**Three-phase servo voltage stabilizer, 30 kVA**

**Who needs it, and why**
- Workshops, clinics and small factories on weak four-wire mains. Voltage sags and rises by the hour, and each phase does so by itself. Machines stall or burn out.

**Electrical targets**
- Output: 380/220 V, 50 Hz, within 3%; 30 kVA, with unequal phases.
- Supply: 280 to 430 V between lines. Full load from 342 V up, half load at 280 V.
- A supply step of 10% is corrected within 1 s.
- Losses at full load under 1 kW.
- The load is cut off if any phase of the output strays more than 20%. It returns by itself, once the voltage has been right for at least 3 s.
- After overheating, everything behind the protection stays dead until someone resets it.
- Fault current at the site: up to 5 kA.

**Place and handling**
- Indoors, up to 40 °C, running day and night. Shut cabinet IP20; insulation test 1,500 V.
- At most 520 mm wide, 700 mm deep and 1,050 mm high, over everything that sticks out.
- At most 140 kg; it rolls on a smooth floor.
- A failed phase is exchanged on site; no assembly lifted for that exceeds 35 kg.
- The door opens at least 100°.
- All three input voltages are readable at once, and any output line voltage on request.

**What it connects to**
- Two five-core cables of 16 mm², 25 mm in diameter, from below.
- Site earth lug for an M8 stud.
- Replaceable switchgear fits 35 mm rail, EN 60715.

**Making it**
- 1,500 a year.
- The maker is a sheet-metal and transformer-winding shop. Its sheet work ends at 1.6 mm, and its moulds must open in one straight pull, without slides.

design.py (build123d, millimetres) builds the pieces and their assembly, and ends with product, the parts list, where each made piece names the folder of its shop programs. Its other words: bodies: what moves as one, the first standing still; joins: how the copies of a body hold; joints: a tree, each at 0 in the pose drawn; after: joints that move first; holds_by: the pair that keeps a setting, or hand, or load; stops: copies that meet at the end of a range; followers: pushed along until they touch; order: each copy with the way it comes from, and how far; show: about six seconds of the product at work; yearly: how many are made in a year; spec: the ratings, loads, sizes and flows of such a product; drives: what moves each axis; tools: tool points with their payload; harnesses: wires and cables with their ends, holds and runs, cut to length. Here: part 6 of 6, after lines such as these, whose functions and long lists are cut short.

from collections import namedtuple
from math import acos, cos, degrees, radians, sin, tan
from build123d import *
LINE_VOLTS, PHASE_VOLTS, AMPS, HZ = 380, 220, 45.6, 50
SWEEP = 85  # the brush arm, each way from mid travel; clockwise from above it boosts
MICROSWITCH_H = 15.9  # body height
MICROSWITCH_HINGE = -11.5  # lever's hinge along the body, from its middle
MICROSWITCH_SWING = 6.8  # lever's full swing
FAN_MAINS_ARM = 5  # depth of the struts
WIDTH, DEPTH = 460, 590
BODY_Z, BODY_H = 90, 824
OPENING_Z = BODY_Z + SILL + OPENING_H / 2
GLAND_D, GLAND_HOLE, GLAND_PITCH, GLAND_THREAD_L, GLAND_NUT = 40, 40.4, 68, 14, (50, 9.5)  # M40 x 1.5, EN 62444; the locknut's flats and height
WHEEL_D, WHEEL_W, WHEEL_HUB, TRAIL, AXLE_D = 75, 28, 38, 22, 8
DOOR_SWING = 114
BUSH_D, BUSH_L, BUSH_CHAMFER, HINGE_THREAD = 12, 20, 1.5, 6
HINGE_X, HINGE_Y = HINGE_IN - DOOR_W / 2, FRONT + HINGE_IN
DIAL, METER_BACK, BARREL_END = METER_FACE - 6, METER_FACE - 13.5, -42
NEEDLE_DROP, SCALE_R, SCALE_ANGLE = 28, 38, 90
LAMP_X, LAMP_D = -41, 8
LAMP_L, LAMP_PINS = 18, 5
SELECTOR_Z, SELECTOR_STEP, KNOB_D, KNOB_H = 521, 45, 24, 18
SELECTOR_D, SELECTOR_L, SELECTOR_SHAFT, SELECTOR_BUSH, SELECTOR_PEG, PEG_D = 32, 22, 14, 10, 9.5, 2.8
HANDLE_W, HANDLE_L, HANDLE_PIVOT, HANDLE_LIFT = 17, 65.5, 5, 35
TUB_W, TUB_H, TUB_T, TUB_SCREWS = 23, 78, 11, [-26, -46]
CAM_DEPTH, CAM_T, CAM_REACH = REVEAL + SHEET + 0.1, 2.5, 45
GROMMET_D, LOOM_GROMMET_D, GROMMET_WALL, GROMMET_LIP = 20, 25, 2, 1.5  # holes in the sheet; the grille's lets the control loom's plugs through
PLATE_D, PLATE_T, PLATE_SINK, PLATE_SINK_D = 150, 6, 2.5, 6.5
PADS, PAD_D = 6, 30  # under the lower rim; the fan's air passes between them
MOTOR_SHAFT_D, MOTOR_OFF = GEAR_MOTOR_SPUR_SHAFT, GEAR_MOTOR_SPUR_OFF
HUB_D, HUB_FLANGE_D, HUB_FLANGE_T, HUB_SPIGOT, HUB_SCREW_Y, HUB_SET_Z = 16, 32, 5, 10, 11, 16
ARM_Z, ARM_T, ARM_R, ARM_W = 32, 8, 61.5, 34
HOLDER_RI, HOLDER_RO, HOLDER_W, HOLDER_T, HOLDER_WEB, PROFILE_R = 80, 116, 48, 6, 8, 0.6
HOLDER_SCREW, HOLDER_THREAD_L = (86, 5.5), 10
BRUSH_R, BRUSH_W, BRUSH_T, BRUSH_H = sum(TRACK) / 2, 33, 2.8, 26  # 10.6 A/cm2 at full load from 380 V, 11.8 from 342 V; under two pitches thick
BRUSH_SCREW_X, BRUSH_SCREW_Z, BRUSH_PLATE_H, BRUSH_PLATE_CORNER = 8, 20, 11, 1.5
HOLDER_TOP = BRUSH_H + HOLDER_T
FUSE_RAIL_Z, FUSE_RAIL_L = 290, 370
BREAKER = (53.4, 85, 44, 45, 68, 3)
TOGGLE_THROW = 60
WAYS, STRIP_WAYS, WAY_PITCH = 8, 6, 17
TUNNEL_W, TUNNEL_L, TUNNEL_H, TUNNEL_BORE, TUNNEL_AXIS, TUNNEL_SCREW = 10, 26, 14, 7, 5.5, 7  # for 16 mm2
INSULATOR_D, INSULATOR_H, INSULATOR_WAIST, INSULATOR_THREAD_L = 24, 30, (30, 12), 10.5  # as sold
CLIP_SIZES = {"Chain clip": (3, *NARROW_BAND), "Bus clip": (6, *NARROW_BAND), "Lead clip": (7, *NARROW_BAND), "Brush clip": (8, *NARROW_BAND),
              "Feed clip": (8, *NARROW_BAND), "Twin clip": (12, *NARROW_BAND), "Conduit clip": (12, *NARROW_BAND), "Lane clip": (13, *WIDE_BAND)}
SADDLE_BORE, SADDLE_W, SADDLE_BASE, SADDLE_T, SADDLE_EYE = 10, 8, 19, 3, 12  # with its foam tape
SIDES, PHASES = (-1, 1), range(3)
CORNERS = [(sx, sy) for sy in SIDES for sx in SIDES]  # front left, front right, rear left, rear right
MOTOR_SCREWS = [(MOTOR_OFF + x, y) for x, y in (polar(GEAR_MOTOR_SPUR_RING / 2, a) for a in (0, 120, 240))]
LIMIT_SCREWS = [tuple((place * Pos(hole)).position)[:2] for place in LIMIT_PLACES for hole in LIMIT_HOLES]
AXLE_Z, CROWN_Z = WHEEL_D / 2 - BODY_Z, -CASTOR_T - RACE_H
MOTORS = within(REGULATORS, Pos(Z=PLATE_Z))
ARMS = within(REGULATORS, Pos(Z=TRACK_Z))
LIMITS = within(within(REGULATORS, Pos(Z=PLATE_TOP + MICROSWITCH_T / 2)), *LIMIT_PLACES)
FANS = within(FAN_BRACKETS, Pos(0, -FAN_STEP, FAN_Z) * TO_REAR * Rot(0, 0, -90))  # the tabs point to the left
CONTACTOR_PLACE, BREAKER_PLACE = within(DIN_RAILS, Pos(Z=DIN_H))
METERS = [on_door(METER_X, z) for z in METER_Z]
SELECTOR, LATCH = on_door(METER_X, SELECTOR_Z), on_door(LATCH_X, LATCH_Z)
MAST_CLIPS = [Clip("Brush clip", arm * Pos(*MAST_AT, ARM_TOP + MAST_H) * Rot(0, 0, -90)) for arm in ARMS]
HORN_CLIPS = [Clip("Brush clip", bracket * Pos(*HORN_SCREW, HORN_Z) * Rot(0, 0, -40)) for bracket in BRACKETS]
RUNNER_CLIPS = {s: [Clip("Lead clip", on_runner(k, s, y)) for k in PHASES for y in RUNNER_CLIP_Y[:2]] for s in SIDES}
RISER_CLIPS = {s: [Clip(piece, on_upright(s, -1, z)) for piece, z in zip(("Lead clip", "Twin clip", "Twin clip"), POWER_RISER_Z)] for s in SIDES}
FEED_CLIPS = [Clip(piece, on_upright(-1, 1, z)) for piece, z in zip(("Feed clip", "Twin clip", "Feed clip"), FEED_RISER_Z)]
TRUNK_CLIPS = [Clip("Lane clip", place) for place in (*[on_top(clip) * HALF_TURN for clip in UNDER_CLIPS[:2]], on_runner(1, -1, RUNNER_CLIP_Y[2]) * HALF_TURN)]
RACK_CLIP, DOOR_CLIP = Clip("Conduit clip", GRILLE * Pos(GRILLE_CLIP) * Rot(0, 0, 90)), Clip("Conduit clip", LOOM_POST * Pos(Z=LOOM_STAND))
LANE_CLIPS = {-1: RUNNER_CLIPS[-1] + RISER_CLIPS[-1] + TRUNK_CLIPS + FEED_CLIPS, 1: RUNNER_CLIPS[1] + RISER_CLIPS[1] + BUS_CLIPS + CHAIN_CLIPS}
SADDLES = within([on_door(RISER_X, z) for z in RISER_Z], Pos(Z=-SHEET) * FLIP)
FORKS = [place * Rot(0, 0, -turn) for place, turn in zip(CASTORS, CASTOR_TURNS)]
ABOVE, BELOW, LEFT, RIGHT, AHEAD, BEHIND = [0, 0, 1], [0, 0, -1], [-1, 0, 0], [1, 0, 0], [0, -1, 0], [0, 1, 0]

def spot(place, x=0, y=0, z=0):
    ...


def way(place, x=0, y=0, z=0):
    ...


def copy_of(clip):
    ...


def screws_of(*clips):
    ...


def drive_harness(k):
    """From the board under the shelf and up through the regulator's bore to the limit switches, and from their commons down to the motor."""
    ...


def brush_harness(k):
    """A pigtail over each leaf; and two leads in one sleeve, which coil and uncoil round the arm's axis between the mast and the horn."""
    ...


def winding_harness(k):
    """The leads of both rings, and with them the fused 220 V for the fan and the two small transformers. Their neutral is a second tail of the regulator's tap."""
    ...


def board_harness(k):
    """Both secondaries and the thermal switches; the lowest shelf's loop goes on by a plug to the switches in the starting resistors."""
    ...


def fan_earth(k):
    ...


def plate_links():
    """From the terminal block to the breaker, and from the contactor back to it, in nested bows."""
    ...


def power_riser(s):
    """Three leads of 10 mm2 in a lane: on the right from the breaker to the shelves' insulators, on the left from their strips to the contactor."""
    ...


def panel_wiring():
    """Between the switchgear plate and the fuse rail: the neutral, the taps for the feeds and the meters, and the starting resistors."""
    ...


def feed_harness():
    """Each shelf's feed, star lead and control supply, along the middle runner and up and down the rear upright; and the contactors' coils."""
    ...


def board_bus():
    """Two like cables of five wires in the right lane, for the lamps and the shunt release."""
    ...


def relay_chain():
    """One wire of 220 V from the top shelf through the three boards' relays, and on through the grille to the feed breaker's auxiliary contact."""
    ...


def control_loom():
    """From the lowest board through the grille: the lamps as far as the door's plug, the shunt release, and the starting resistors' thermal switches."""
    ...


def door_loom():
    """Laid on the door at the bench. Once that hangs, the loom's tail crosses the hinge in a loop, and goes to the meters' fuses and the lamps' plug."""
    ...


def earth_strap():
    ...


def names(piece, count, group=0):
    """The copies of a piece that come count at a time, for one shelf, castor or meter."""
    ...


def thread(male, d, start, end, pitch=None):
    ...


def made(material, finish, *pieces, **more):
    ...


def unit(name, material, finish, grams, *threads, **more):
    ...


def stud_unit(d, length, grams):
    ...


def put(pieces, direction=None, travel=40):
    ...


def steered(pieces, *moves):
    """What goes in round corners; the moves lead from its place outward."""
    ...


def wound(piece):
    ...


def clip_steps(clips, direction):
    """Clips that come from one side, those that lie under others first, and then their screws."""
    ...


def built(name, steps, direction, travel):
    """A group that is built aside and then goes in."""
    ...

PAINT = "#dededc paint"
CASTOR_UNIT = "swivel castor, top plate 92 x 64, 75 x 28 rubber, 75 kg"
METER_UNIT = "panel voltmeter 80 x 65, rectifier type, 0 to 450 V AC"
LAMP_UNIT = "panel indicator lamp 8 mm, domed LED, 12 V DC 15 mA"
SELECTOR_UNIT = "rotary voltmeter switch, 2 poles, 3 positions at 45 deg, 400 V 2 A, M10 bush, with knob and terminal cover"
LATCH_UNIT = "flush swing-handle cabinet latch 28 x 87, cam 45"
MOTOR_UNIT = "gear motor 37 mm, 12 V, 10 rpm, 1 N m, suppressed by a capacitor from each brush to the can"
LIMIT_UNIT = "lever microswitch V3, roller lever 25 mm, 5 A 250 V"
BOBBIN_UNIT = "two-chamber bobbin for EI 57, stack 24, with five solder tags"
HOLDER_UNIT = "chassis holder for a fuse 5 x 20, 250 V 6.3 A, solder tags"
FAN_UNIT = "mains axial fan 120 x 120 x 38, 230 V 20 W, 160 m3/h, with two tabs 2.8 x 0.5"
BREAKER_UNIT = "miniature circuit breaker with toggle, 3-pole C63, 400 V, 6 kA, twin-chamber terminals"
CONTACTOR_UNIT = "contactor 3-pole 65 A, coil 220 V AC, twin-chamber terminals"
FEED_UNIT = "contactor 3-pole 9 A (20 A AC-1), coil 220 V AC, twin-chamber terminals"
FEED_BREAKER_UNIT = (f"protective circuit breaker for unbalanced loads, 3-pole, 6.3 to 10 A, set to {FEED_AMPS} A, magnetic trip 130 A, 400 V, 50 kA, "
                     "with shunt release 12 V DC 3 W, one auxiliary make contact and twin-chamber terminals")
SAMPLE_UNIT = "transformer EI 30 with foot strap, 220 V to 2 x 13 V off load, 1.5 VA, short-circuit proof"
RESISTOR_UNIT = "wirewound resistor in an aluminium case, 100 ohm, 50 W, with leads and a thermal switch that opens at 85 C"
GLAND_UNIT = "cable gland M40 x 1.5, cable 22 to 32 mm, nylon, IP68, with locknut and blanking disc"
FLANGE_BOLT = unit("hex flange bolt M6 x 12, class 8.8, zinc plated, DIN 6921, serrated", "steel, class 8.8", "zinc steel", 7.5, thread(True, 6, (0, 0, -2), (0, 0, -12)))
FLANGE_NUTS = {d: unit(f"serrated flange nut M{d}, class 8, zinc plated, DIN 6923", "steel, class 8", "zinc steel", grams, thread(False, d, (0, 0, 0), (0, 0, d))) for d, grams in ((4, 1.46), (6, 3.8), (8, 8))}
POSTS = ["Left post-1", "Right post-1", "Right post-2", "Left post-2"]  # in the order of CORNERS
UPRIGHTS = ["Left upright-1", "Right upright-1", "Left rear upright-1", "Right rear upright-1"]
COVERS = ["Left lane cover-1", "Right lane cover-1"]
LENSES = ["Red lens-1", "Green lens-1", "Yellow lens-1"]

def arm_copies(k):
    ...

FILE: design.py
def limit_diodes(j):
    """The return diode and the brake diode of the j-th limit switch."""
    return [f"Limit diode-{j}", f"Limit diode-{j + len(LIMITS)}"]


def fans_at(turns):
    return {f"fan {k + 1}": 360 * turns for k in PHASES}

def shelf_joins(k):
    n = k + 1
    layers = [f"{piece}-{n}" for piece in ("Compensator core", "Core wrap", "Primary winding", "Winding barrier", "Series winding")]
    return [
        [f"Shelf stiffener-{n}", f"Shelf-{n}", "weld"], [f"Ring bearer-{n}", f"Shelf-{n}", "weld"],  # spot welds
        *[[runner, other, "weld"] for side, (runner, nut) in enumerate(zip(names("Shelf runner", 2, k), names("Runner nut", 2, k))) for other in (nut, *UPRIGHTS[side::2])],
        *[[nut, f"Shelf-{n}", "press"] for nut in names("Shelf nut", 2, k) + names("Tie nut", 4, k)],  # self-clinching, as the standoffs are
        *[[ring_, f"Shelf-{n}", "snap"] for ring_ in names("Shelf grommet", 2, k)],
        *[[post, f"Board bracket-{n}", "press"] for post in names("Board standoff", 4, k)],
        *[[diode, f"Limit switch-{j}", "solder"] for j in (2 * k + 1, 2 * k + 2) for diode in limit_diodes(j)],
        [f"Coil tape-{n}", f"Regulator winding-{n}", "glue"], [f"Thermal switch-{n}", f"Coil tape-{n}", "glue"],
        [f"Ring tape-{n}", f"Series winding-{n}", "glue"], [f"Ring thermal switch-{n}", f"Ring tape-{n}", "glue"],
        [f"Fuse clips-{n}", f"Control fuse-{n}", "clamp"],
        [f"Fan gasket-{n}", "Rear panel-1", "glue"], *[[pad, f"Shelf-{n}", "glue"] for pad in names("Regulator pad", PADS, k)],
        [f"Potted centre-{n}", f"Series winding-{n}", "glue"],
        # These are wound or stacked tight, and bonded by the impregnating varnish, not by an adhesive
        *[[form, f"Regulator {piece}-{n}", "glue"] for form in names("End form", 2, k) for piece in ("core", "winding")],
        *[[outer, inner, "glue"] for inner, outer in zip(layers, layers[1:])],
        *[[f"{piece}-{n}", f"Bobbin-{n}", "glue"] for piece in ("Control primary", "Control secondary", "I stack")],
        *[[f"E stack-{n}", f"{piece}-{n}", "glue"] for piece in ("I stack", "Core strap")]]


def brush_steps(j):
    """The j-th brush goes on its arm."""
    lugs, face = names("Brush lug", 3, j), BEHIND if j % 2 else AHEAD
    holder = [put(f"Brush holder-{j + 1}"),
              *[put(piece, face) for piece in (f"Carbon brush-{j + 1}", f"Brush plate-{j + 1}", names("Brush washer", 2, j), names("Brush screw", 2, j))],
              put(f"Brush spring-{j + 1}", ABOVE), put(lugs[2], ABOVE), put(names("Holder washer", 2, j), ABOVE), put(names("Holder screw", 2, j), ABOVE)]
    return [*built(f"brush {j + 1}", holder, ABOVE, 60), put(lugs[:2], ABOVE), put(names("Leaf washer", 2, j), ABOVE),
            put(names("Leaf screw", 2, j), ABOVE), put(names("Leaf nut", 2, j), BELOW)]


def shelf_steps(k):
    n = k + 1
    forms = names("End form", 2, k)
    coil = [put(f"Regulator core-{n}"), put(forms[0], ABOVE), put(forms[1], BELOW), wound(f"Regulator winding-{n}"), put(f"Thermal switch-{n}", RIGHT), wound(f"Coil tape-{n}")]
    drive = [put(f"Motor plate-{n}"), put([f"Motor case-{n}", f"Motor shaft-{n}"], BELOW), put(names("Motor screw", 3, k), ABOVE),
             *[step for j in (2 * k + 1, 2 * k + 2) for step in built(f"limit {j}", [put([f"Limit switch-{j}", f"Limit lever-{j}"]), put(limit_diodes(j), ABOVE)], ABOVE, 40)],
             put(names("Limit screw", 4, k), ABOVE), put(f"Arm shaft-{n}", ABOVE), put(f"Shaft set screw-{n}", LEFT, 15)]
    ring_ = [put(f"Compensator core-{n}"), *[wound(f"{piece}-{n}") for piece in ("Core wrap", "Primary winding", "Winding barrier", "Series winding")],
             {"put": [f"Potted centre-{n}"], "in_place": "poured"}, put(f"Ring thermal switch-{n}", AHEAD), wound(f"Ring tape-{n}")]
    strip = [put(f"Strip housing-{n}"), put(names("Terminal tunnel", WAYS + n * STRIP_WAYS)[-STRIP_WAYS:], BELOW), put(f"Strip back-{n}", BELOW),
             put(names("Strip clamp screw", 2 * STRIP_WAYS, k), ABOVE)]
    control = [put([f"Bobbin-{n}", f"Bobbin tags-{n}"]), wound(f"Control primary-{n}"), wound(f"Control secondary-{n}"),
               put(f"E stack-{n}", ABOVE), put(f"I stack-{n}", BELOW), put(f"Core strap-{n}", ABOVE, 60)]
    steps = [
        put(f"Shelf-{n}"), put([f"Shelf stiffener-{n}", f"Ring bearer-{n}"], BELOW), put(names("Shelf nut", 2, k), BEHIND, 10), put(names("Tie nut", 4, k), BELOW),
        put(names("Shelf grommet", 2, k), BELOW), put(f"Input insulator-{n}", ABOVE), put(f"Insulator washer-{2 * k + 1}", BELOW), put(f"Insulator bolt-{2 * k + 1}", BELOW),
        put(names("Regulator pad", PADS, k), ABOVE), *built(f"coil {n}", coil, ABOVE, 100), put(f"Plate pad-{n}", ABOVE),
        put(names("Tie sleeve", 4, k), ABOVE, 100), *built(f"drive {n}", drive, ABOVE, 100), put(names("Tie washer", 4, k), ABOVE), put(names("Tie bolt", 4, k), ABOVE, 120),
        *built(f"brush arm {n}", [put(f"Brush arm-{n}"), *brush_steps(2 * k), *brush_steps(2 * k + 1)], ABOVE, 60), put(names("Arm screw", 2, k), ABOVE),
        *clip_steps([MAST_CLIPS[k]], ABOVE),
        *built(f"compensator {n}", ring_, ABOVE, 130), put(f"Ring washer-{n}", ABOVE), put(f"Ring bolt-{n}", ABOVE, 130), put(f"Ring nut-{n}", BELOW),
        *built(f"control transformer {n}", control, ABOVE, 130),
        put([f"Sample core-{n}", f"Sample coil-{n}"], ABOVE), put(names("Sample screw", 2, k), ABOVE),
        *built(f"bracket {n}", [put(f"Board bracket-{n}"), put(names("Board standoff", 4, k), BEHIND)], ABOVE, 130), put(names("Shelf screw", 4, k), ABOVE),
        steered(f"Control board-{n}", (0, -5, 0), (130, 0, 0)), steered(names("Board screw", 4, k), (0, -40, 0), (25, 0, 0), (0, 0, 120)),
        *built(f"strip {n}", strip, ABOVE, 130), put(names("Strip screw", 2, k), ABOVE),
        put([f"Fuse holder-{n}", f"Fuse clips-{n}"], ABOVE), put(f"Fuse holder screw-{n}", ABOVE), put(f"Control fuse-{n}", ABOVE),
        *clip_steps([HORN_CLIPS[k]], ABOVE)]
    bolts = names("Shelf bolt", 4, k)
    return [*built(f"shelf {n}", steps, BEHIND, DEPTH), put(bolts[:2], AHEAD, 20), steered(bolts[2:], (0, 0, 30), (0, 60, 0))]


def fan_steps(k):
    n, nuts = k + 1, names("Fan nut", 4, k)
    fan = [put(f"Fan bracket-{n}"), put([f"Fan {piece}-{n}" for piece in ("frame", "rotor", "tabs")], BEHIND), put(names("Fan screw", 4, k), AHEAD),
           *[steered(pieces, (0, 13, 0), (s * 40, 0, 0)) for pieces, s in ((f"Fan lug-{n}", -1), (nuts[:2], -1), (nuts[2:], 1))]]
    return [*built(f"fan {n}", fan, BEHIND, 80), put(f"Fan lug-{n + 3}", BEHIND), put(names("Bracket screw", 2, k), BEHIND)]


FRAME_STEPS = [
    put("Base-1"), put(["Earth stud-1", "Strap stud-1"], ABOVE),
    *[steered(names("Weld nut", 2, 4 + k), (0, 0, 5), (-sx * 30, -sy * 30, 0), (0, 0, 60)) for k, (sx, sy) in enumerate(CORNERS)],
    *[{"group": f"base rail {k + 1}", "steps": [put(f"Base rail-{k + 1}"), put(names("Weld nut", 4, k), ABOVE)]} for k in range(2)],
    *[steered(f"@base rail {k + 1}", (-s * 30, 0, 0), (0, 0, 100)) for k, s in enumerate(SIDES)],
    *[put(post, [sx, sy, 0], 60) for post, (sx, sy) in zip(POSTS, CORNERS)],
    put(UPRIGHTS, ABOVE, 850), put(names("Top rail", 2), ABOVE, 60), put(names("Header", 2), ABOVE, 60),
    *[{"group": f"runner {n}", "steps": [put(f"Shelf runner-{n}"), put(f"Runner nut-{n}", BELOW)]} for n in range(1, 7)],
    *[steered(f"@runner {n}", (-s * 30, 0, 0), (0, 0, 30), (0, DEPTH, 0)) for n, s in enumerate(SIDES * 3, 1)],
    put(COVERS[0], LEFT, 60), put(COVERS[1], RIGHT, 60), steered("Gland box-1", (0, 0, 60), (0, -150, 0)),
    *[put([f"Castor {piece}-{n}" for piece in ("plate", "fork", "wheel")], BELOW) for n in range(1, 5)],
    *[steered(names("Castor bolt", 16)[k::2], (0, 0, -17), (s * 40, 0, 0), (0, 0, -BODY_Z)) for k, s in enumerate(SIDES)],
    put(["Earth nut-1", "Strap nut-1"], ABOVE), *[put(piece, ABOVE) for piece in ("Earth washer-1", "Earth lock washer-1", "Earth nut-2")]]

SWITCHGEAR_STEPS = [
    put("Switchgear plate-1"), put(names("DIN rail", 2), AHEAD), put(names("Rail screw", 4), AHEAD),
    *[put(piece, LEFT, 100) for piece in ("End stop-2", ["Contactor base-1", "Contactor head-1", "Contactor terminals-1"], "End stop-1")],
    *[put(piece, RIGHT, 100) for piece in ("End stop-3", ["Breaker case-1", "Breaker toggle-1", "Breaker terminals-1"], "End stop-4")],
    *built("terminal block", [put("Terminal housing-1"), put(names("Terminal tunnel", WAYS), BEHIND), put("Terminal back-1", BEHIND),
                              put(names("Terminal screw", 2 * WAYS), AHEAD)], AHEAD, 130),
    put(names("Block screw", 2), AHEAD)]

FUSE_STEPS = [
    put("Long DIN rail-1"), put("Neutral terminal-1", LEFT, FUSE_RAIL_L),
    *[put(piece, side, FUSE_RAIL_L) for k, side in enumerate((LEFT, RIGHT)) for piece in names("Fuse terminal", 3, k)[::-1]],
    *[put(piece, LEFT, FUSE_RAIL_L) for piece in (["Feed breaker-1", "Feed breaker terminals-1"], "End stop-7", ["Feed contactor-1", "Feed terminals-1"], "End stop-5")],
    put("End stop-6", RIGHT, FUSE_RAIL_L)]

GRILLE_STEPS = [
    put("Grille-1"), put("Loom grommet-1", AHEAD),
    *[put([f"Starting resistor-{n}", f"Resistor case-{n}"], AHEAD) for n in range(1, 4)], put(names("Resistor screw", 6), AHEAD)]

GUARD_STEPS = [
    *built("grille", GRILLE_STEPS, AHEAD, 180), put(names("Panel lock washer", 4, 6), AHEAD), put(names("Grille screw", 4), AHEAD),
    steered("Clear guard-1", (0, -30, 0), (0, 0, -60), (0, -150, 0)), put(names("Guard washer", 6), AHEAD), put(names("Guard screw", 6), AHEAD)]

# The rack is wired while the panels are off.
WIRING_STEPS = [
    *[steered(ring_, (0, -20, 0), (s * 50, 0, 0)) for ring_, s in zip(names("Lane grommet", 4), (-1, 1, -1, -1))],
    *[steered([f"Gland {piece}-{n}" for piece in ("body", "seal", "dome")], (0, 0, 20), (0, -120, 0)) for n in (1, 2)], put(names("Gland locknut", 2), BELOW, 100),
    *clip_steps(RUNNER_CLIPS[-1] + RISER_CLIPS[-1] + TRUNK_CLIPS, LEFT),
    *[steered(pieces, (-12, 0, 0), (0, -10, 0), (-60, 0, 0)) for pieces in ([copy_of(clip) for clip in FEED_CLIPS], screws_of(*FEED_CLIPS))],
    *clip_steps(LANE_CLIPS[1], RIGHT),
    *[steered(names(piece, 6)[n::2], (0, 0, 20), (80, 0, 0)) for piece, n in (("Input lug", 0), ("Input lug", 1), ("Insulator washer", 1), ("Insulator bolt", 1))]]

# Once the door hangs, its loom and its earth strap are joined to the cabinet.
DOOR_WIRING_STEPS = [
    *[steered(piece, (0, -20, 0), (-150, 0, 0)) for piece in (copy_of(RACK_CLIP), screws_of(RACK_CLIP))],
    *[steered(piece, (0, 0, 50), (0, -15, 0), (-200, 0, 0)) for piece in ("Strap lug-1", "Strap lock washer-1", "Strap nut-2")]]

DOOR_STEPS = [
    put("Door-1"), put(names("Hinge bush", 2), BEHIND), put([*names("Meter stud", 8), "Strap stud-2", "Loom stud-1"], BEHIND), put(names("Meter bezel", 4), BEHIND),
    *[put([f"Meter {piece}-{n}" for piece in ("case", "cover", "needle", "terminals")], BEHIND, 60) for n in range(1, 5)],
    put(names("Meter clamp", 8), BEHIND), put(names("Meter nut", 8), BEHIND),
    *[put([holder, lens], AHEAD) for holder, lens in zip(names("Lamp holder", 3), LENSES)], put(names("Lamp nut", 3), BEHIND),
    put(["Selector body-1", "Selector cover-1", "Selector shaft-1"], BEHIND), put("Selector nut-1", AHEAD), put("Selector knob-1", AHEAD),
    put(["Latch housing-1", "Latch spindle-1", "Latch handle-1"], AHEAD), put("Latch bracket-1", BEHIND), put(names("Latch screw", 2), BEHIND),
    put("Strap nut-3", BEHIND), put("Strap lug-2", BEHIND), put("Strap lock washer-2", BEHIND), put("Strap nut-4", BEHIND), put(names("Loom clamp", len(SADDLES)), BEHIND),
    put("Loom nut-1", BEHIND), put("Conduit clip-2", BEHIND), put("Loom nut-2", BEHIND), put(names("Meter guard", 4), BEHIND)]

REAR_PANEL_STEPS = [
    put("Rear panel-1"), put(names("Finger guard", 3), BEHIND),
    put(names("Inlet screw", 12), BEHIND), put(names("Inlet nut", 12), AHEAD), put(names("Fan gasket", 3), AHEAD)]

product = {
    "name": "Three-phase servo voltage stabilizer, 30 kVA",
    "yearly": 1500,
    "pieces": {
        **made("steel DC01", PAINT, "Base", "Base rail", "Left post", "Right post", "Header", "Top rail", "Left upright", "Right upright",
               "Left rear upright", "Right rear upright", "Shelf runner", "Left lane cover", "Right lane cover", "Gland box",
               "Side panel", "Rear panel", "Lid", "Door", "Shelf", "Shelf stiffener", "Ring bearer", "Switchgear plate", "Grille"),
        **made("PC V0", "clear", "Clear guard"),
        **made("foam", "black rubber", "Fan gasket"),
        **made("free-cutting steel 11SMnPb30", "yellow zinc steel", "Lid spacer"),
        **made("mild steel S235", PAINT, "Hinge bush", threads=[thread(False, 6, (0, 0, 0), (0, 0, BUSH_L))]),
        **made("alloy steel 42CrMo4", "zinc steel", "Hinge pin", threads=[thread(True, 6, (0, 0, -2), (0, 0, 1 - BUSH_L))]),
        **made("ABS V0", "#26262c plastic", "Meter bezel"),
        **made("grain-oriented electrical steel", "steel", "Regulator core", "Compensator core"),
        **made("PBT-GF30 V0", "black plastic", "End form", "Meter clamp"),
        **made("copper winding", "#9a3a22 plastic", "Regulator winding"),  # varnished enamel, with a bare copper track
        **made("copper winding", "copper", "Primary winding", "Series winding", "Control primary", "Control secondary"),
        **made("insulation winding", "#e8dfb8 plastic", "Core wrap", "Winding barrier"),
        **made("rubber EPDM", "black rubber", "Regulator pad", "Plate pad"),
        **made("cast epoxy", "black plastic", "Potted centre"),
        **made("G10 laminate", "#b09a58 plastic", "Motor plate", threads=[thread(False, 3, (x, y, PLATE_T), (x, y, 0)) for x, y in LIMIT_SCREWS]),
        **made("free-cutting steel 11SMnPb30", "zinc steel", "Arm shaft", threads=[
            thread(False, 4, (-HUB_D / 2, 0, HUB_SET_Z), (-MOTOR_SHAFT_D / 2, 0, HUB_SET_Z)),
            *[thread(False, 4, (0, s * HUB_SCREW_Y, ARM_Z), (0, s * HUB_SCREW_Y, ARM_Z - HUB_FLANGE_T)) for s in SIDES]]),
        **made("bakelite", "black plastic", "Brush arm"),
        **made("phosphor bronze", "phosphor bronze", "Brush spring", flexible=True),
        **made("aluminium 6063-T6", "nickel", "Brush holder", threads=[
            *[thread(False, 3, *[(BRUSH_R + s * BRUSH_SCREW_X, BRUSH_T / 2 + y, BRUSH_SCREW_Z) for y in (0, HOLDER_WEB)]) for s in SIDES],
            *[thread(False, 4, *[(HOLDER_SCREW[0], s * HOLDER_SCREW[1], HOLDER_TOP - z) for z in (0, depth)]) for s, depth in zip(SIDES, (HOLDER_T, HOLDER_THREAD_L))]]),
        **made("graphite", "#2b2b2b plastic", "Carbon brush"),
        **made("steel DC01", "yellow zinc steel", "Brush plate"),
        **made("pultruded GRP", "#c9c79a plastic", "Tie sleeve"),
        **made("electrical steel M400-50A", "steel", "E stack", "I stack"),
        **made("galvanised steel DX51D", "zinc steel", "Core strap", "Board bracket", "Fan bracket"),
        **made("FR4", "green plastic", "Control board"),
        **made("GPO-3 laminate", "#a8322a plastic", "Terminal back", "Strip back"),
        **made("melamine", "white plastic", "Terminal housing", "Strip housing"),
        **made("brass C360", "nickel", "Terminal tunnel", threads=[
            thread(False, 5, (0, s * TUNNEL_SCREW, TUNNEL_H), (0, s * TUNNEL_SCREW, TUNNEL_AXIS + TUNNEL_BORE / 2)) for s in SIDES]),

        "Castor plate": unit(CASTOR_UNIT, "zinc steel", "zinc steel", 145),
        "Castor fork": unit(CASTOR_UNIT, "zinc steel", "zinc steel", 165),
        "Castor wheel": unit(CASTOR_UNIT, "rubber", "black rubber", 110),
        "Meter case": unit(METER_UNIT, "ABS", "#eef1fa plastic", 85),
        "Meter cover": unit(METER_UNIT, "acrylic", "clear", 11),
        "Meter needle": unit(METER_UNIT, "aluminium", "black paint", 0.1),
        "Meter terminals": unit(METER_UNIT, "brass", "nickel", 5),
        "Meter guard": unit(METER_UNIT, "PC", "clear", 2),
        "Lamp holder": unit(LAMP_UNIT, "PA6", "light grey plastic", 1.5, thread(True, LAMP_D, (0, 0, 0), (0, 0, 2 - LAMP_L), 0.75)),
        "Lamp nut": unit(LAMP_UNIT, "brass", "nickel", 0.6, thread(False, LAMP_D, (0, 0, 0), (0, 0, 2), 0.75)),
        "Red lens": unit(LAMP_UNIT, "PC", "#8a1f2e plastic", 0.2),
        "Green lens": unit(LAMP_UNIT, "PC", "#1f8a62 plastic", 0.2),
        "Yellow lens": unit(LAMP_UNIT, "PC", "#b5a84a plastic", 0.2),
        "Selector body": unit(SELECTOR_UNIT, "PA6", "black plastic", 25, thread(True, SELECTOR_BUSH, (0, 0, -1), (0, 0, 3.5), 0.75)),
        "Selector cover": unit(SELECTOR_UNIT, "PA6", "black plastic", 1.8),
        "Selector shaft": unit(SELECTOR_UNIT, "steel", "steel", 4),
        "Selector nut": unit(SELECTOR_UNIT, "brass", "nickel", 2, thread(False, SELECTOR_BUSH, (0, 0, 0), (0, 0, 2.5), 0.75)),
        "Selector knob": unit(SELECTOR_UNIT, "ABS", "black plastic", 4),
        "Latch housing": unit(LATCH_UNIT, "zinc", "#2b2d2d paint", 95, *[thread(False, 4, (0, y, -TUB_T), (0, y, 8 - TUB_T)) for y in TUB_SCREWS]),
        "Latch spindle": unit(LATCH_UNIT, "zinc", "#2b2d2d paint", 17, thread(False, 5, (0, 0, 0.1 - CAM_DEPTH - CAM_T), (0, 0, 9 - CAM_DEPTH))),
        "Latch handle": unit(LATCH_UNIT, "zinc", "#2b2d2d paint", 35),
        "Latch cam": unit(LATCH_UNIT, "zinc steel", "zinc steel", 17),
        "Latch bracket": unit(LATCH_UNIT, "zinc steel", "zinc steel", 19),
        "Motor case": unit(MOTOR_UNIT, "steel", "zinc steel", 163, *[thread(False, 3, (y, -x, 0), (y, -x, -3)) for x, y in MOTOR_SCREWS]),
        "Motor shaft": unit(MOTOR_UNIT, "steel", "steel", 7),
        "Limit switch": unit(LIMIT_UNIT, "pbt", "black plastic", 6.1),
        "Limit lever": unit(LIMIT_UNIT, "stainless steel 304", "stainless steel", 0.84),
        "Limit diode": unit("rectifier diode 1N4007, 1 A, DO-41", "copper, tinned", "black plastic", 0.3),
        **{piece: unit(f"bimetal thermal protector 20 x 8 x 4, {heat} C, opens when hot, 250 V 5 A{leads}", "PPS-GF40", "white plastic", 2)
           for piece, heat, leads in (("Thermal switch", 85, ""), ("Ring thermal switch", 130, ", with silicone leads"))},
        **{piece: unit("adhesive glass cloth tape 12 x 0.3, class F", "fabric", "#d9b36a plastic", 3, flexible=True) for piece in ("Coil tape", "Ring tape")},
        "Bobbin": unit(BOBBIN_UNIT, "PA6-GF30 V0", "white plastic", 7.5),
        "Bobbin tags": unit(BOBBIN_UNIT, "brass", "tin", 0.3),
        "Sample core": unit(SAMPLE_UNIT, "zinc steel", "zinc steel", 60),
        "Sample coil": unit(SAMPLE_UNIT, "PA6-GF30 V0", "#b0202c plastic", 16),
        "Starting resistor": unit(RESISTOR_UNIT, "ceramic", "black plastic", 13),
        "Resistor case": unit(RESISTOR_UNIT, "aluminium", "#c9a23c paint", 17),
        "Fuse holder": unit(HOLDER_UNIT, "pbt", "black plastic", 1.5),
        "Fuse clips": unit(HOLDER_UNIT, "phosphor bronze", "tin", 1.5, flexible=True),
        "Control fuse": unit("ceramic fuse 5 x 20, T 0.5 A H, 250 V", "ceramic", "white plastic", 1),
        "Fan frame": unit(FAN_UNIT, "die-cast aluminium", "black paint", 341),
        "Fan rotor": unit(FAN_UNIT, "steel hub with pa6 blades", "dark grey plastic", 209),
        "Fan tabs": unit(FAN_UNIT, "pbt", "black plastic", 1.3),
        "Finger guard": unit("wire finger guard for a fan of 120 mm, holes 105 apart", "mild steel S235", "chrome", 36),
        "Input insulator": unit("busbar insulator 30 high M6", "BMC with brass inserts", "red plastic", 33.4,
                                *[thread(False, 6, (0, 0, z), (0, 0, abs(z - INSULATOR_THREAD_L))) for z in (0, INSULATOR_H)]),
        "Input lug": unit("tubular crimp lug 10 mm2, M6", "copper, tinned", "tin", 4.5),
        "Insulator washer": unit("spring lock washer M6, DIN 127 B, 6.1 x 11.8 x 1.6", "zinc steel", "zinc steel", 0.85),
        "Breaker case": unit(BREAKER_UNIT, "PA6-GF30 V0", "white plastic", 192),
        "Breaker toggle": unit(BREAKER_UNIT, "PA6-GF30 V0", "blue plastic", 6),
        "Breaker terminals": unit(BREAKER_UNIT, "zinc steel", "zinc steel", 6),
        "Contactor base": unit(CONTACTOR_UNIT, "PA6-GF30 V0", "black plastic", 400),
        "Contactor head": unit(CONTACTOR_UNIT, "PA6-GF30 V0", "white plastic", 444),
        "Contactor terminals": unit(CONTACTOR_UNIT, "zinc steel", "zinc steel", 6),
        "Feed contactor": unit(FEED_UNIT, "PA6-GF30 V0", "white plastic", 124),
        "Feed terminals": unit(FEED_UNIT, "zinc steel", "zinc steel", 6),
        "Feed breaker": unit(FEED_BREAKER_UNIT, "PA6-GF30 V0", "dark grey plastic", 310),
        "Feed breaker terminals": unit(FEED_BREAKER_UNIT, "zinc steel", "zinc steel", 6),
        "DIN rail": unit("slotted hat rail EN 60715, 35 x 7.5, 84 long", "zinc steel", "zinc steel", 28),
        "Long DIN rail": unit("slotted hat rail EN 60715, 35 x 7.5, 370 long", "zinc steel", "zinc steel", 123),
        "Fuse terminal": unit("rail terminal 4 mm2 with hinged carrier and fuse link F 1 A, 500 V", "PA6-GF30 V0", "black plastic", 14),
        "Neutral terminal": unit("rail terminal block, 6 bridged poles, 16 mm2, 76 A", "PA6-GF30 V0", "blue plastic", 75),
        **{piece: unit(f"nylon P-clip {bundle} mm, {width} wide, M{int(hole)}, black", "pa6", "black plastic", round((bundle + 7) * width * t / 240, 2), flexible=True)
           for piece, (bundle, width, t, hole) in CLIP_SIZES.items()},
        "Loom clamp": unit(f"self-adhesive cable clamp {SADDLE_BORE} mm, base 19 x 19, nylon", "pa6", "white plastic", 1.5),
        "End stop": unit("end stop clip for 35 mm rail, 8 wide", "PA6", "grey plastic", 8),
        **{f"{piece} lug": unit("bare ring terminal 2.5 mm2, M4", "copper, tinned", "tin", 1.3) for piece in ("Brush", "Fan")},
        "Strap lug": unit("bare ring terminal 6 mm2, M6", "copper, tinned", "tin", 2.4),
        "Gland body": unit(GLAND_UNIT, "pa6", "light grey plastic", 39, thread(True, GLAND_D, (0, 0, 0), (0, 0, -GLAND_THREAD_L), 1.5)),
        "Gland seal": unit(GLAND_UNIT, "rubber", "black rubber", 7),
        "Gland dome": unit(GLAND_UNIT, "pa6", "light grey plastic", 27),
        "Gland locknut": unit(GLAND_UNIT, "pa6", "light grey plastic", 10, thread(False, GLAND_D, (0, 0, 0), (0, 0, GLAND_NUT[1]), 1.5)),
        **{f"{piece} grommet": unit(f"rubber grommet for a {hole} mm hole, {hole} x {hole - 2 * GROMMET_WALL}, 1 mm panel", "rubber", "black rubber", 1.5, flexible=True)
           for piece, hole in (("Shelf", GROMMET_D), ("Loom", LOOM_GROMMET_D), ("Lane", GROMMET_D))},
        "Hinge washer": unit("round spacer M5 x 3, bore 5.3, outside 10, nylon", "PA6", "white plastic", 0.2),
        "Upper hinge washer": unit("round spacer M5 x 2, bore 5.3, outside 10, nylon", "PA6", "white plastic", 0.1),
        "Meter nut": unit("wing nut M4, DIN 315, nylon", "PA6", "white plastic", 0.3, thread(False, 4, (0, 0, 0), (0, 0, 5.2))),
        **{f"{piece} washer": unit("spring lock washer M4, DIN 127 B, 4.1 x 7.6 x 0.9", "zinc steel", "zinc steel", 0.19) for piece in ("Leaf", "Holder")},
        "Brush washer": unit("spring lock washer M3, DIN 127 B, 3.1 x 6.2 x 0.8", "zinc steel", "zinc steel", 0.11),
        "Ring washer": unit("large washer M8, ISO 7093, 8.4 x 24 x 2", "zinc steel", "zinc steel", 6.2),
        "Panel lock washer": unit("serrated lock washer 4.3 x 8, DIN 6798 A", "zinc steel", "zinc steel", 0.14),
        "Strap lock washer": unit("serrated lock washer 6.4 x 11, DIN 6798 A", "zinc steel", "zinc steel", 0.4),
        "Earth lock washer": unit("serrated lock washer 8.4 x 15, DIN 6798 A", "zinc steel", "zinc steel", 0.8),
        **{f"{piece} nut": unit("hexagon weld nut M6, DIN 929", "mild steel S235", "steel", 3, thread(False, 6, (0, 0, -0.75), (0, 0, 4.25))) for piece in ("Weld", "Runner")},
        "Lid stud": stud_unit(6, 40, 7.3), "Earth stud": stud_unit(8, 30, 9.7), "Strap stud": stud_unit(6, 16, 3),
        "Meter stud": stud_unit(4, 25, 2.1), "Loom stud": stud_unit(4, 30, 2.5),
        "Castor bolt": FLANGE_BOLT, "Shelf bolt": FLANGE_BOLT, "Plate bolt": FLANGE_BOLT,
        "Inlet nut": FLANGE_NUTS[4], "Lid nut": FLANGE_NUTS[6], "Plate nut": FLANGE_NUTS[6], "Ring nut": FLANGE_NUTS[8], "Fan nut": FLANGE_NUTS[4], "Loom nut": FLANGE_NUTS[4],
        **{piece: {"bought": "ISO4026 M5x10", "finish": "zinc steel"} for piece in ("Terminal screw", "Strip clamp screw")},
        **{piece: {"bought": size} for size, pieces in {
            "TAPPING 4.2x9.5": ["Panel screw", "Shelf screw", "Rail screw", "Clip screw", "Grille screw", "Bracket screw"],
            "TAPPING 4.2x13": ["Guard screw", "Large clip screw"], "TAPPING 4.2x19": ["Block screw", "Strip screw"], "TAPPING 3.5x9.5": ["Fuse holder screw"],
            "ISO7045 M3x6": ["Motor screw", "Board screw"], "ISO7045 M3x16": ["Limit screw"], "ISO7045 M4x8": ["Latch screw", "Holder screw", "Inlet screw"],
            "ISO7045 M4x12": ["Arm screw"], "ISO7045 M4x16": ["Leaf screw", "Fan screw"], "ISO7045 M5x8": ["Cam screw"],
            "ISO4026 M4x6": ["Shaft set screw"], "ISO7045 M3x12": ["Brush screw"], "TAPPING 2.9x6.5": ["Sample screw"], "TAPPING 2.9x9.5": ["Resistor screw"],
            "ISO4017 M6x12": ["Insulator bolt"], "ISO4017 M6x90": ["Tie bolt"], "ISO4017 M8x120": ["Ring bolt"],
            "ISO4032 M4": ["Leaf nut"], "ISO4032 M6": ["Strap nut"], "ISO4032 M8": ["Earth nut"],
            "ISO7089 M5": ["Guard washer"], "ISO7089 M6": ["Tie washer"], "ISO7089 M8": ["Earth washer"],
            "CLINCH M6": ["Shelf nut", "Tie nut"], "STANDOFF M3x10": ["Board standoff"], "FOOT 10x5": ["Door buffer"]}.items() for piece in pieces},
    },
    "bodies": {
        "cabinet": ["Base-1"],
        "door": ["Door-1", *names("Hinge bush", 2), *names("Hinge pin", 2), "Upper hinge washer-1", *LENSES, *names("Lamp holder", 3), *names("Lamp nut", 3),
                 *[copy for piece in ("bezel", "case", "cover", "terminals", "guard") for copy in names(f"Meter {piece}", 4)],
                 *names("Meter stud", 8), *names("Meter clamp", 8), *names("Meter nut", 8),
                 "Selector body-1", "Selector cover-1", "Selector nut-1", "Latch housing-1", "Latch bracket-1", *names("Latch screw", 2),
                 "Strap stud-2", "Strap lug-2", "Strap lock washer-2", *names("Strap nut", 2, 1), *names("Loom clamp", len(SADDLES)),
                 "Loom stud-1", "Conduit clip-2", *names("Loom nut", 2)],
        "latch": ["Latch spindle-1", "Latch cam-1", "Cam screw-1"],
        "handle": ["Latch handle-1"],
        "selector": ["Selector shaft-1", "Selector knob-1"],
        "toggle": ["Breaker toggle-1"],
        **{f"arm {k + 1}": arm_copies(k) for k in PHASES},
        **{f"rotor {k + 1}": [f"Fan rotor-{k + 1}"] for k in PHASES},
        **{f"lever {n}": [f"Limit lever-{n}"] for n in range(1, 7)},
        **{f"needle {n}": [f"Meter needle-{n}"] for n in range(1, 5)},
        **{f"{piece} {n}": [f"Castor {piece}-{n}"] for n in range(1, 5) for piece in ("fork", "wheel")},
    },
    "joins": [
        # MIG welds, ground flush outside; the base rails and, in a jig, the runners are spot welded, the nuts projection welded, the studs welded by capacitor discharge
        *[[post, other, "weld"] for post, (sx, sy) in zip(POSTS, CORNERS) for other in ("Base-1", f"Header-{1 + (sy > 0)}", f"Top rail-{1 + (sx > 0)}")],
        *[[upright, f"{rail}-{1 + (sx > 0)}", "weld"] for upright, (sx, _) in zip(UPRIGHTS, CORNERS) for rail in ("Base rail", "Top rail")],
        *[[piece, "Base-1", "weld"] for piece in (*names("Base rail", 2), "Gland box-1", "Earth stud-1", "Strap stud-1")],
        *[[cover, upright, "weld"] for cover, upright in zip(COVERS, UPRIGHTS)],
        *[[nut, sheet, "weld"] for k, sheet in enumerate([*names("Base rail", 2), "Base-1", "Base-1"]) for nut in names("Weld nut", 4, k)],
        *[[piece, "Door-1", "weld"] for piece in (*names("Hinge bush", 2), *names("Meter stud", 8), "Strap stud-2", "Loom stud-1")],
        *[[stud, "Lid-1", "weld"] for stud in names("Lid stud", 4)],
        *[[ring_, COVERS[side], "snap"] for ring_, side in zip(names("Lane grommet", 4), (0, 1, 0, 0))],
        ["Loom grommet-1", "Grille-1", "snap"],
        *[[lens, holder, "glue"] for lens, holder in zip(LENSES, names("Lamp holder", 3))],  # potted in, as sold
        *[[f"Meter terminals-{n}", f"Meter {piece}-{n}", "press"] for n in range(1, 5) for piece in ("case", "guard")],  # the studs are pressed in, as sold; the guard is pushed on them
        *[[buffer, "Right post-1", "glue"] for buffer in names("Door buffer", 2)],  # self-adhesive, as the saddles are
        *[[stop, rail, "clamp"] for k, rail in enumerate([*names("DIN rail", 2), "Long DIN rail-1"]) for stop in names("End stop", 2, k)],
        ["End stop-7", "Long DIN rail-1", "clamp"],
        *[[saddle, "Door-1", "glue"] for saddle in names("Loom clamp", len(SADDLES))],
        *[join for k in PHASES for join in shelf_joins(k)],
    ],
    "joints": [
        *[{"name": f"brush {k + 1}", "type": "hinge", "on": "cabinet", "moves": f"arm {k + 1}", "at": spot(MOTORS[k]), "axis": ABOVE, "range": [-SWEEP, SWEEP]} for k in PHASES],
        *[{"name": f"fan {k + 1}", "type": "hinge", "on": "cabinet", "moves": f"rotor {k + 1}", "at": spot(FANS[k], z=FAN_MAINS_ARM), "axis": BEHIND} for k in PHASES],
        *[{"name": f"limit {n}", "type": "hinge", "on": "cabinet", "moves": f"lever {n}", "at": spot(place, MICROSWITCH_HINGE, MICROSWITCH_H / 2 + 0.25), "axis": way(place, z=-1),
           "range": [0, MICROSWITCH_SWING]} for n, place in enumerate(LIMITS, 1)],
        {"name": "door", "type": "hinge", "on": "cabinet", "moves": "door", "at": [HINGE_X, HINGE_Y, OPENING_Z], "axis": BELOW, "range": [0, DOOR_SWING],
         "after": {"handle": HANDLE_LIFT, "latch": 90}, "holds_by": "hand"},  # it swings freely, with no stay; the latch's cam holds it shut
        {"name": "latch", "type": "hinge", "on": "door", "moves": "latch", "at": spot(LATCH), "axis": BEHIND, "range": [0, 90],
         "after": {"handle": HANDLE_LIFT}, "holds_by": ["Latch spindle-1", "Latch housing-1"]},
        {"name": "handle", "type": "hinge", "on": "latch", "moves": "handle", "at": spot(LATCH, z=HANDLE_PIVOT), "axis": LEFT, "range": [0, HANDLE_LIFT],
         "holds_by": ["Latch handle-1", "Latch spindle-1"]},
        {"name": "selector", "type": "hinge", "on": "door", "moves": "selector", "at": spot(SELECTOR), "axis": BEHIND, "range": [-SELECTOR_STEP, SELECTOR_STEP],
         "holds_by": ["Selector shaft-1", "Selector body-1"]},
        {"name": "breaker", "type": "hinge", "on": "cabinet", "moves": "toggle", "at": spot(BREAKER_PLACE, z=BREAKER[4] - 2), "axis": LEFT, "range": [0, TOGGLE_THROW],
         "holds_by": ["Breaker toggle-1", "Breaker case-1"]},
        *[{"name": f"needle {n}", "type": "hinge", "on": "door", "moves": f"needle {n}", "at": spot(place, 0, -NEEDLE_DROP, DIAL), "axis": BEHIND,
           "range": [0, SCALE_ANGLE], "holds_by": "load"} for n, place in enumerate(METERS, 1)],  # the voltage turns it against a hairspring
        *[{"name": f"swivel {n}", "type": "hinge", "on": "cabinet", "moves": f"fork {n}", "at": spot(place), "axis": ABOVE} for n, place in enumerate(FORKS, 1)],
        *[{"name": f"wheel {n}", "type": "hinge", "on": f"fork {n}", "moves": f"wheel {n}", "at": spot(place, 0, TRAIL, AXLE_Z), "axis": way(place, 1)} for n, place in enumerate(FORKS, 1)],
    ],

    "stops": [{"joint": "door", "at": 0, "between": ["Door-1", "Door buffer-1"]}, {"joint": "door", "at": DOOR_SWING, "between": ["Door-1", "Left post-1"]}],
    "followers": [{"joint": f"limit {j + 1}", "between": [f"Limit lever-{j + 1}", f"Brush arm-{j // 2 + 1}"], "toward": -1} for j in range(6)],
    # A brush motor's speed is that without load, and its gears' friction holds the arm; the fans' torque is an estimate.
    "drives": [*[{"joint": f"brush {k + 1}", "by": [f"Motor case-{k + 1}", f"Motor shaft-{k + 1}"], "rated": 1, "peak": 2, "speed": 60, "brake": False} for k in PHASES],
               *[{"joint": f"fan {k + 1}", "by": [f"Fan frame-{k + 1}", f"Fan rotor-{k + 1}"], "rated": 0.012, "peak": 0.015, "speed": 2700 * 6, "brake": False} for k in PHASES]],
    "tools": [{"on": f"Carbon brush-{2 * k + 1}", "at": spot(ARMS[k], BRUSH_R), "payload_kg": 0} for k in PHASES],
    # Supply: the installer's cable of 5 x 16 mm2, 3 x 280 to 430 V and neutral, 52 A at most, comes up through the right gland; its cores rise before the fuses and turn
    # down into terminals N, C, B, A; earth to the M8 stud. The load's cable leaves terminals c, b, a, n by the left gland. The product comes without either, its glands blanked.
    # Each phase: terminal, breaker C63, the shelf's insulator, series winding, the strip's OUT pole, contactor, output terminal (10 mm2, 45.6 A out); the neutral runs through its block.
    # Feeds: 4 mm2 from the contactor's supply side to the feed breaker, which guards the small contactor, the resistors, the regulators (2.5 mm2) and the leads
    # to the control fuses against overload and short circuit (9.2 A at most).
    # Regulator: 220 V from the strip's feed and star poles; its two brushes feed the compensating primary (2.5 mm2, 10.9 A at most).
    # Start: for 5 s the feed pole hangs on the feed breaker by the resistor of 100 ohm alone. That holds the inrush under 3.6 A, also while an arm that was
    # left at full boost runs back. Once all three phases are right, the small contactor bridges the resistors, as the large one joins the load.
    # Wrong voltage drops both contactors, which close again 5 s after it is right. Heat fires the feed breaker's shunt release (12 V DC, 0.3 A, from any board).
    # The open feed breaker drops both contactors and leaves resistors, regulators and controls dead until it is reset by hand.
    # Control supply: 220 V from the feed breaker by 1.5 mm2 to each shelf's fuse of 0.5 A, and by 0.5 mm2 to the control transformer; 2 x 13 V 0.45 A from that to the board.
    # Sample: 2 x 13 V, 5 mA, to the board from a transformer of its own behind that fuse.
    # Fan: 220 V, 0.13 A, from that fuse too; it runs whenever both breakers are on, and its frame has an earth lead to the shelf.
    # Motor: 12 V DC from the board's transistor pair, under the shelf; each lead enters a limit switch by its normally closed tab and leaves by its common.
    # A pressed switch cuts the supply and shorts the motor through its brake diode to the other common (1.8 A); the arm stops within 1.2 degrees.
    # Thermal switches: 85 C on the regulator and 130 C on the compensating transformer, in series to the board's trip input; on the lowest board also 85 C in each resistor.
    # Contactor coils: 220 V, 0.12 A together, from the top shelf's fuse through the three board relays and the feed breaker's auxiliary contact in series.
    # Lamps: 12 V, 15 mA, by a bus through the boards.
    # Meters: three from the breaker's load side to neutral; the fourth through the selector from the contactor's load side; 2.5 mm2 as far as their fuses of 1 A.
    # Earth: the M8 stud on the welded frame; a strap to the door; serrated bolts, nuts and washers to shelves, switchgear plate, lid, panels, grille and finger guards.
    "harnesses": [*[harness(k) for k in PHASES for harness in (drive_harness, brush_harness, winding_harness, board_harness, fan_earth)],
                  plate_links(), panel_wiring(), power_riser(-1), feed_harness(), board_bus(), control_loom(), relay_chain(), power_riser(1), door_loom(), earth_strap()],
    # Frame, door, lid and shelves are coated once their welds are made. Hinge pins, tie bolts and the brush drive's screws without a spring washer get thread locker.
    "order": [
        *FRAME_STEPS,
        *[step for k in reversed(PHASES) for step in shelf_steps(k)], *[step for k in PHASES for step in fan_steps(k)],
        *GUARD_STEPS, *built("switchgear", SWITCHGEAR_STEPS, AHEAD, 180), put(names("Plate bolt", 4), AHEAD),
        *[steered(nut, (0, 40, 0), (s * 100, 0, 0)) for nut, (s, _) in zip(names("Plate nut", 4), CORNERS)],
        *built("fuse rail", FUSE_STEPS, AHEAD, 180), put(names("Rail screw", 2, 2), AHEAD), *WIRING_STEPS,
        put(names("Door buffer", 2), AHEAD), put("Hinge washer-1", ABOVE),
        *built("door", DOOR_STEPS, AHEAD, 80), put("Upper hinge washer-1", AHEAD),
        *[steered(pin, (0, 0, -s * 35), (20, 0, 0), (0, 80, 0), (-100, 0, 0)) for pin, s in zip(names("Hinge pin", 2), SIDES)],
        *DOOR_WIRING_STEPS, *[steered(piece, (0, 10, 0), (0, 0, 80), (0, 50, 0), (120, 0, 0)) for piece in ("Latch cam-1", "Cam screw-1")],
        put(names("Lid spacer", 4), ABOVE), *built("lid", [put("Lid-1"), put(names("Lid stud", 4), BELOW, 60)], ABOVE, 60),
        *[steered(nut, (0, 0, -60), (s * 10, 0, 0), (0, 60, 0), (s * 80, 0, 0)) for nut, s in zip(names("Lid nut", 2), SIDES)],
        *[steered(nut, (0, 0, -60), (-s * 30, 0, 0), (0, 60, 0)) for nut, s in zip(names("Lid nut", 2, 1), SIDES)],
        *built("rear panel", REAR_PANEL_STEPS, BEHIND, 50), put(names("Panel lock washer", 8, 2), BEHIND), put(names("Panel screw", 8, 2), BEHIND),
        *[put(piece, side) for k, side in enumerate((LEFT, RIGHT)) for piece in (f"Side panel-{k + 1}", names("Panel lock washer", 8, k), names("Panel screw", 8, k))],
    ],
    "show": [
        {"move": {"handle": HANDLE_LIFT}, "seconds": 0.3},
        {"move": {"latch": 90}, "seconds": 0.4},
        {"move": {"door": 110}, "seconds": 1.2},
        {"move": {"breaker": TOGGLE_THROW, "needle 1": 33, "needle 2": 49, "needle 3": 38, "needle 4": 68}, "seconds": 0.4},
        {"move": {"brush 1": -SWEEP, "brush 2": SWEEP, "brush 3": -30, "needle 4": 76, **fans_at(3)}, "seconds": 1.5},
        {"move": {"brush 1": 30, "brush 2": -30, "brush 3": SWEEP, "needle 1": 44, "needle 2": 38, "needle 3": 49, **fans_at(7)}, "seconds": 2.1},
        {"move": {"selector": SELECTOR_STEP, **fans_at(8)}, "seconds": 0.4},
    ],
    "spec": {
        "size": [WIDTH, DEPTH, 940],  # without the lid's overhang and the selector's knob
        "grams": 108000,
        "volts": LINE_VOLTS, "amps": AMPS, "hz": HZ, "ka": 6, "watts_lost": 730, "cooling": "AF", "ip": 20,  # the loss is calculated, at full load from 342 V
        "mates": [["DIN rail-1", "DIN rail"], ["Gland box-1", "gland hole M40"], ["Breaker case-1", "DIN foot"], ["Contactor base-1", "DIN foot"],
                  ["Earth stud-1", "stud M8"], ["Strap stud-1", "stud M6"], ["Strap lug-1", "lug M6"], ["E stack-1", "EI core 57"], ["Bobbin-1", "EI bobbin 57"],
                  ["Long DIN rail-1", "DIN rail"], ["Neutral terminal-1", "DIN foot"], ["Fuse terminal-1", "DIN foot"],
                  ["Control fuse-1", "fuse 5x20"], ["Fuse clips-1", "holder 5x20"]],
    },
}
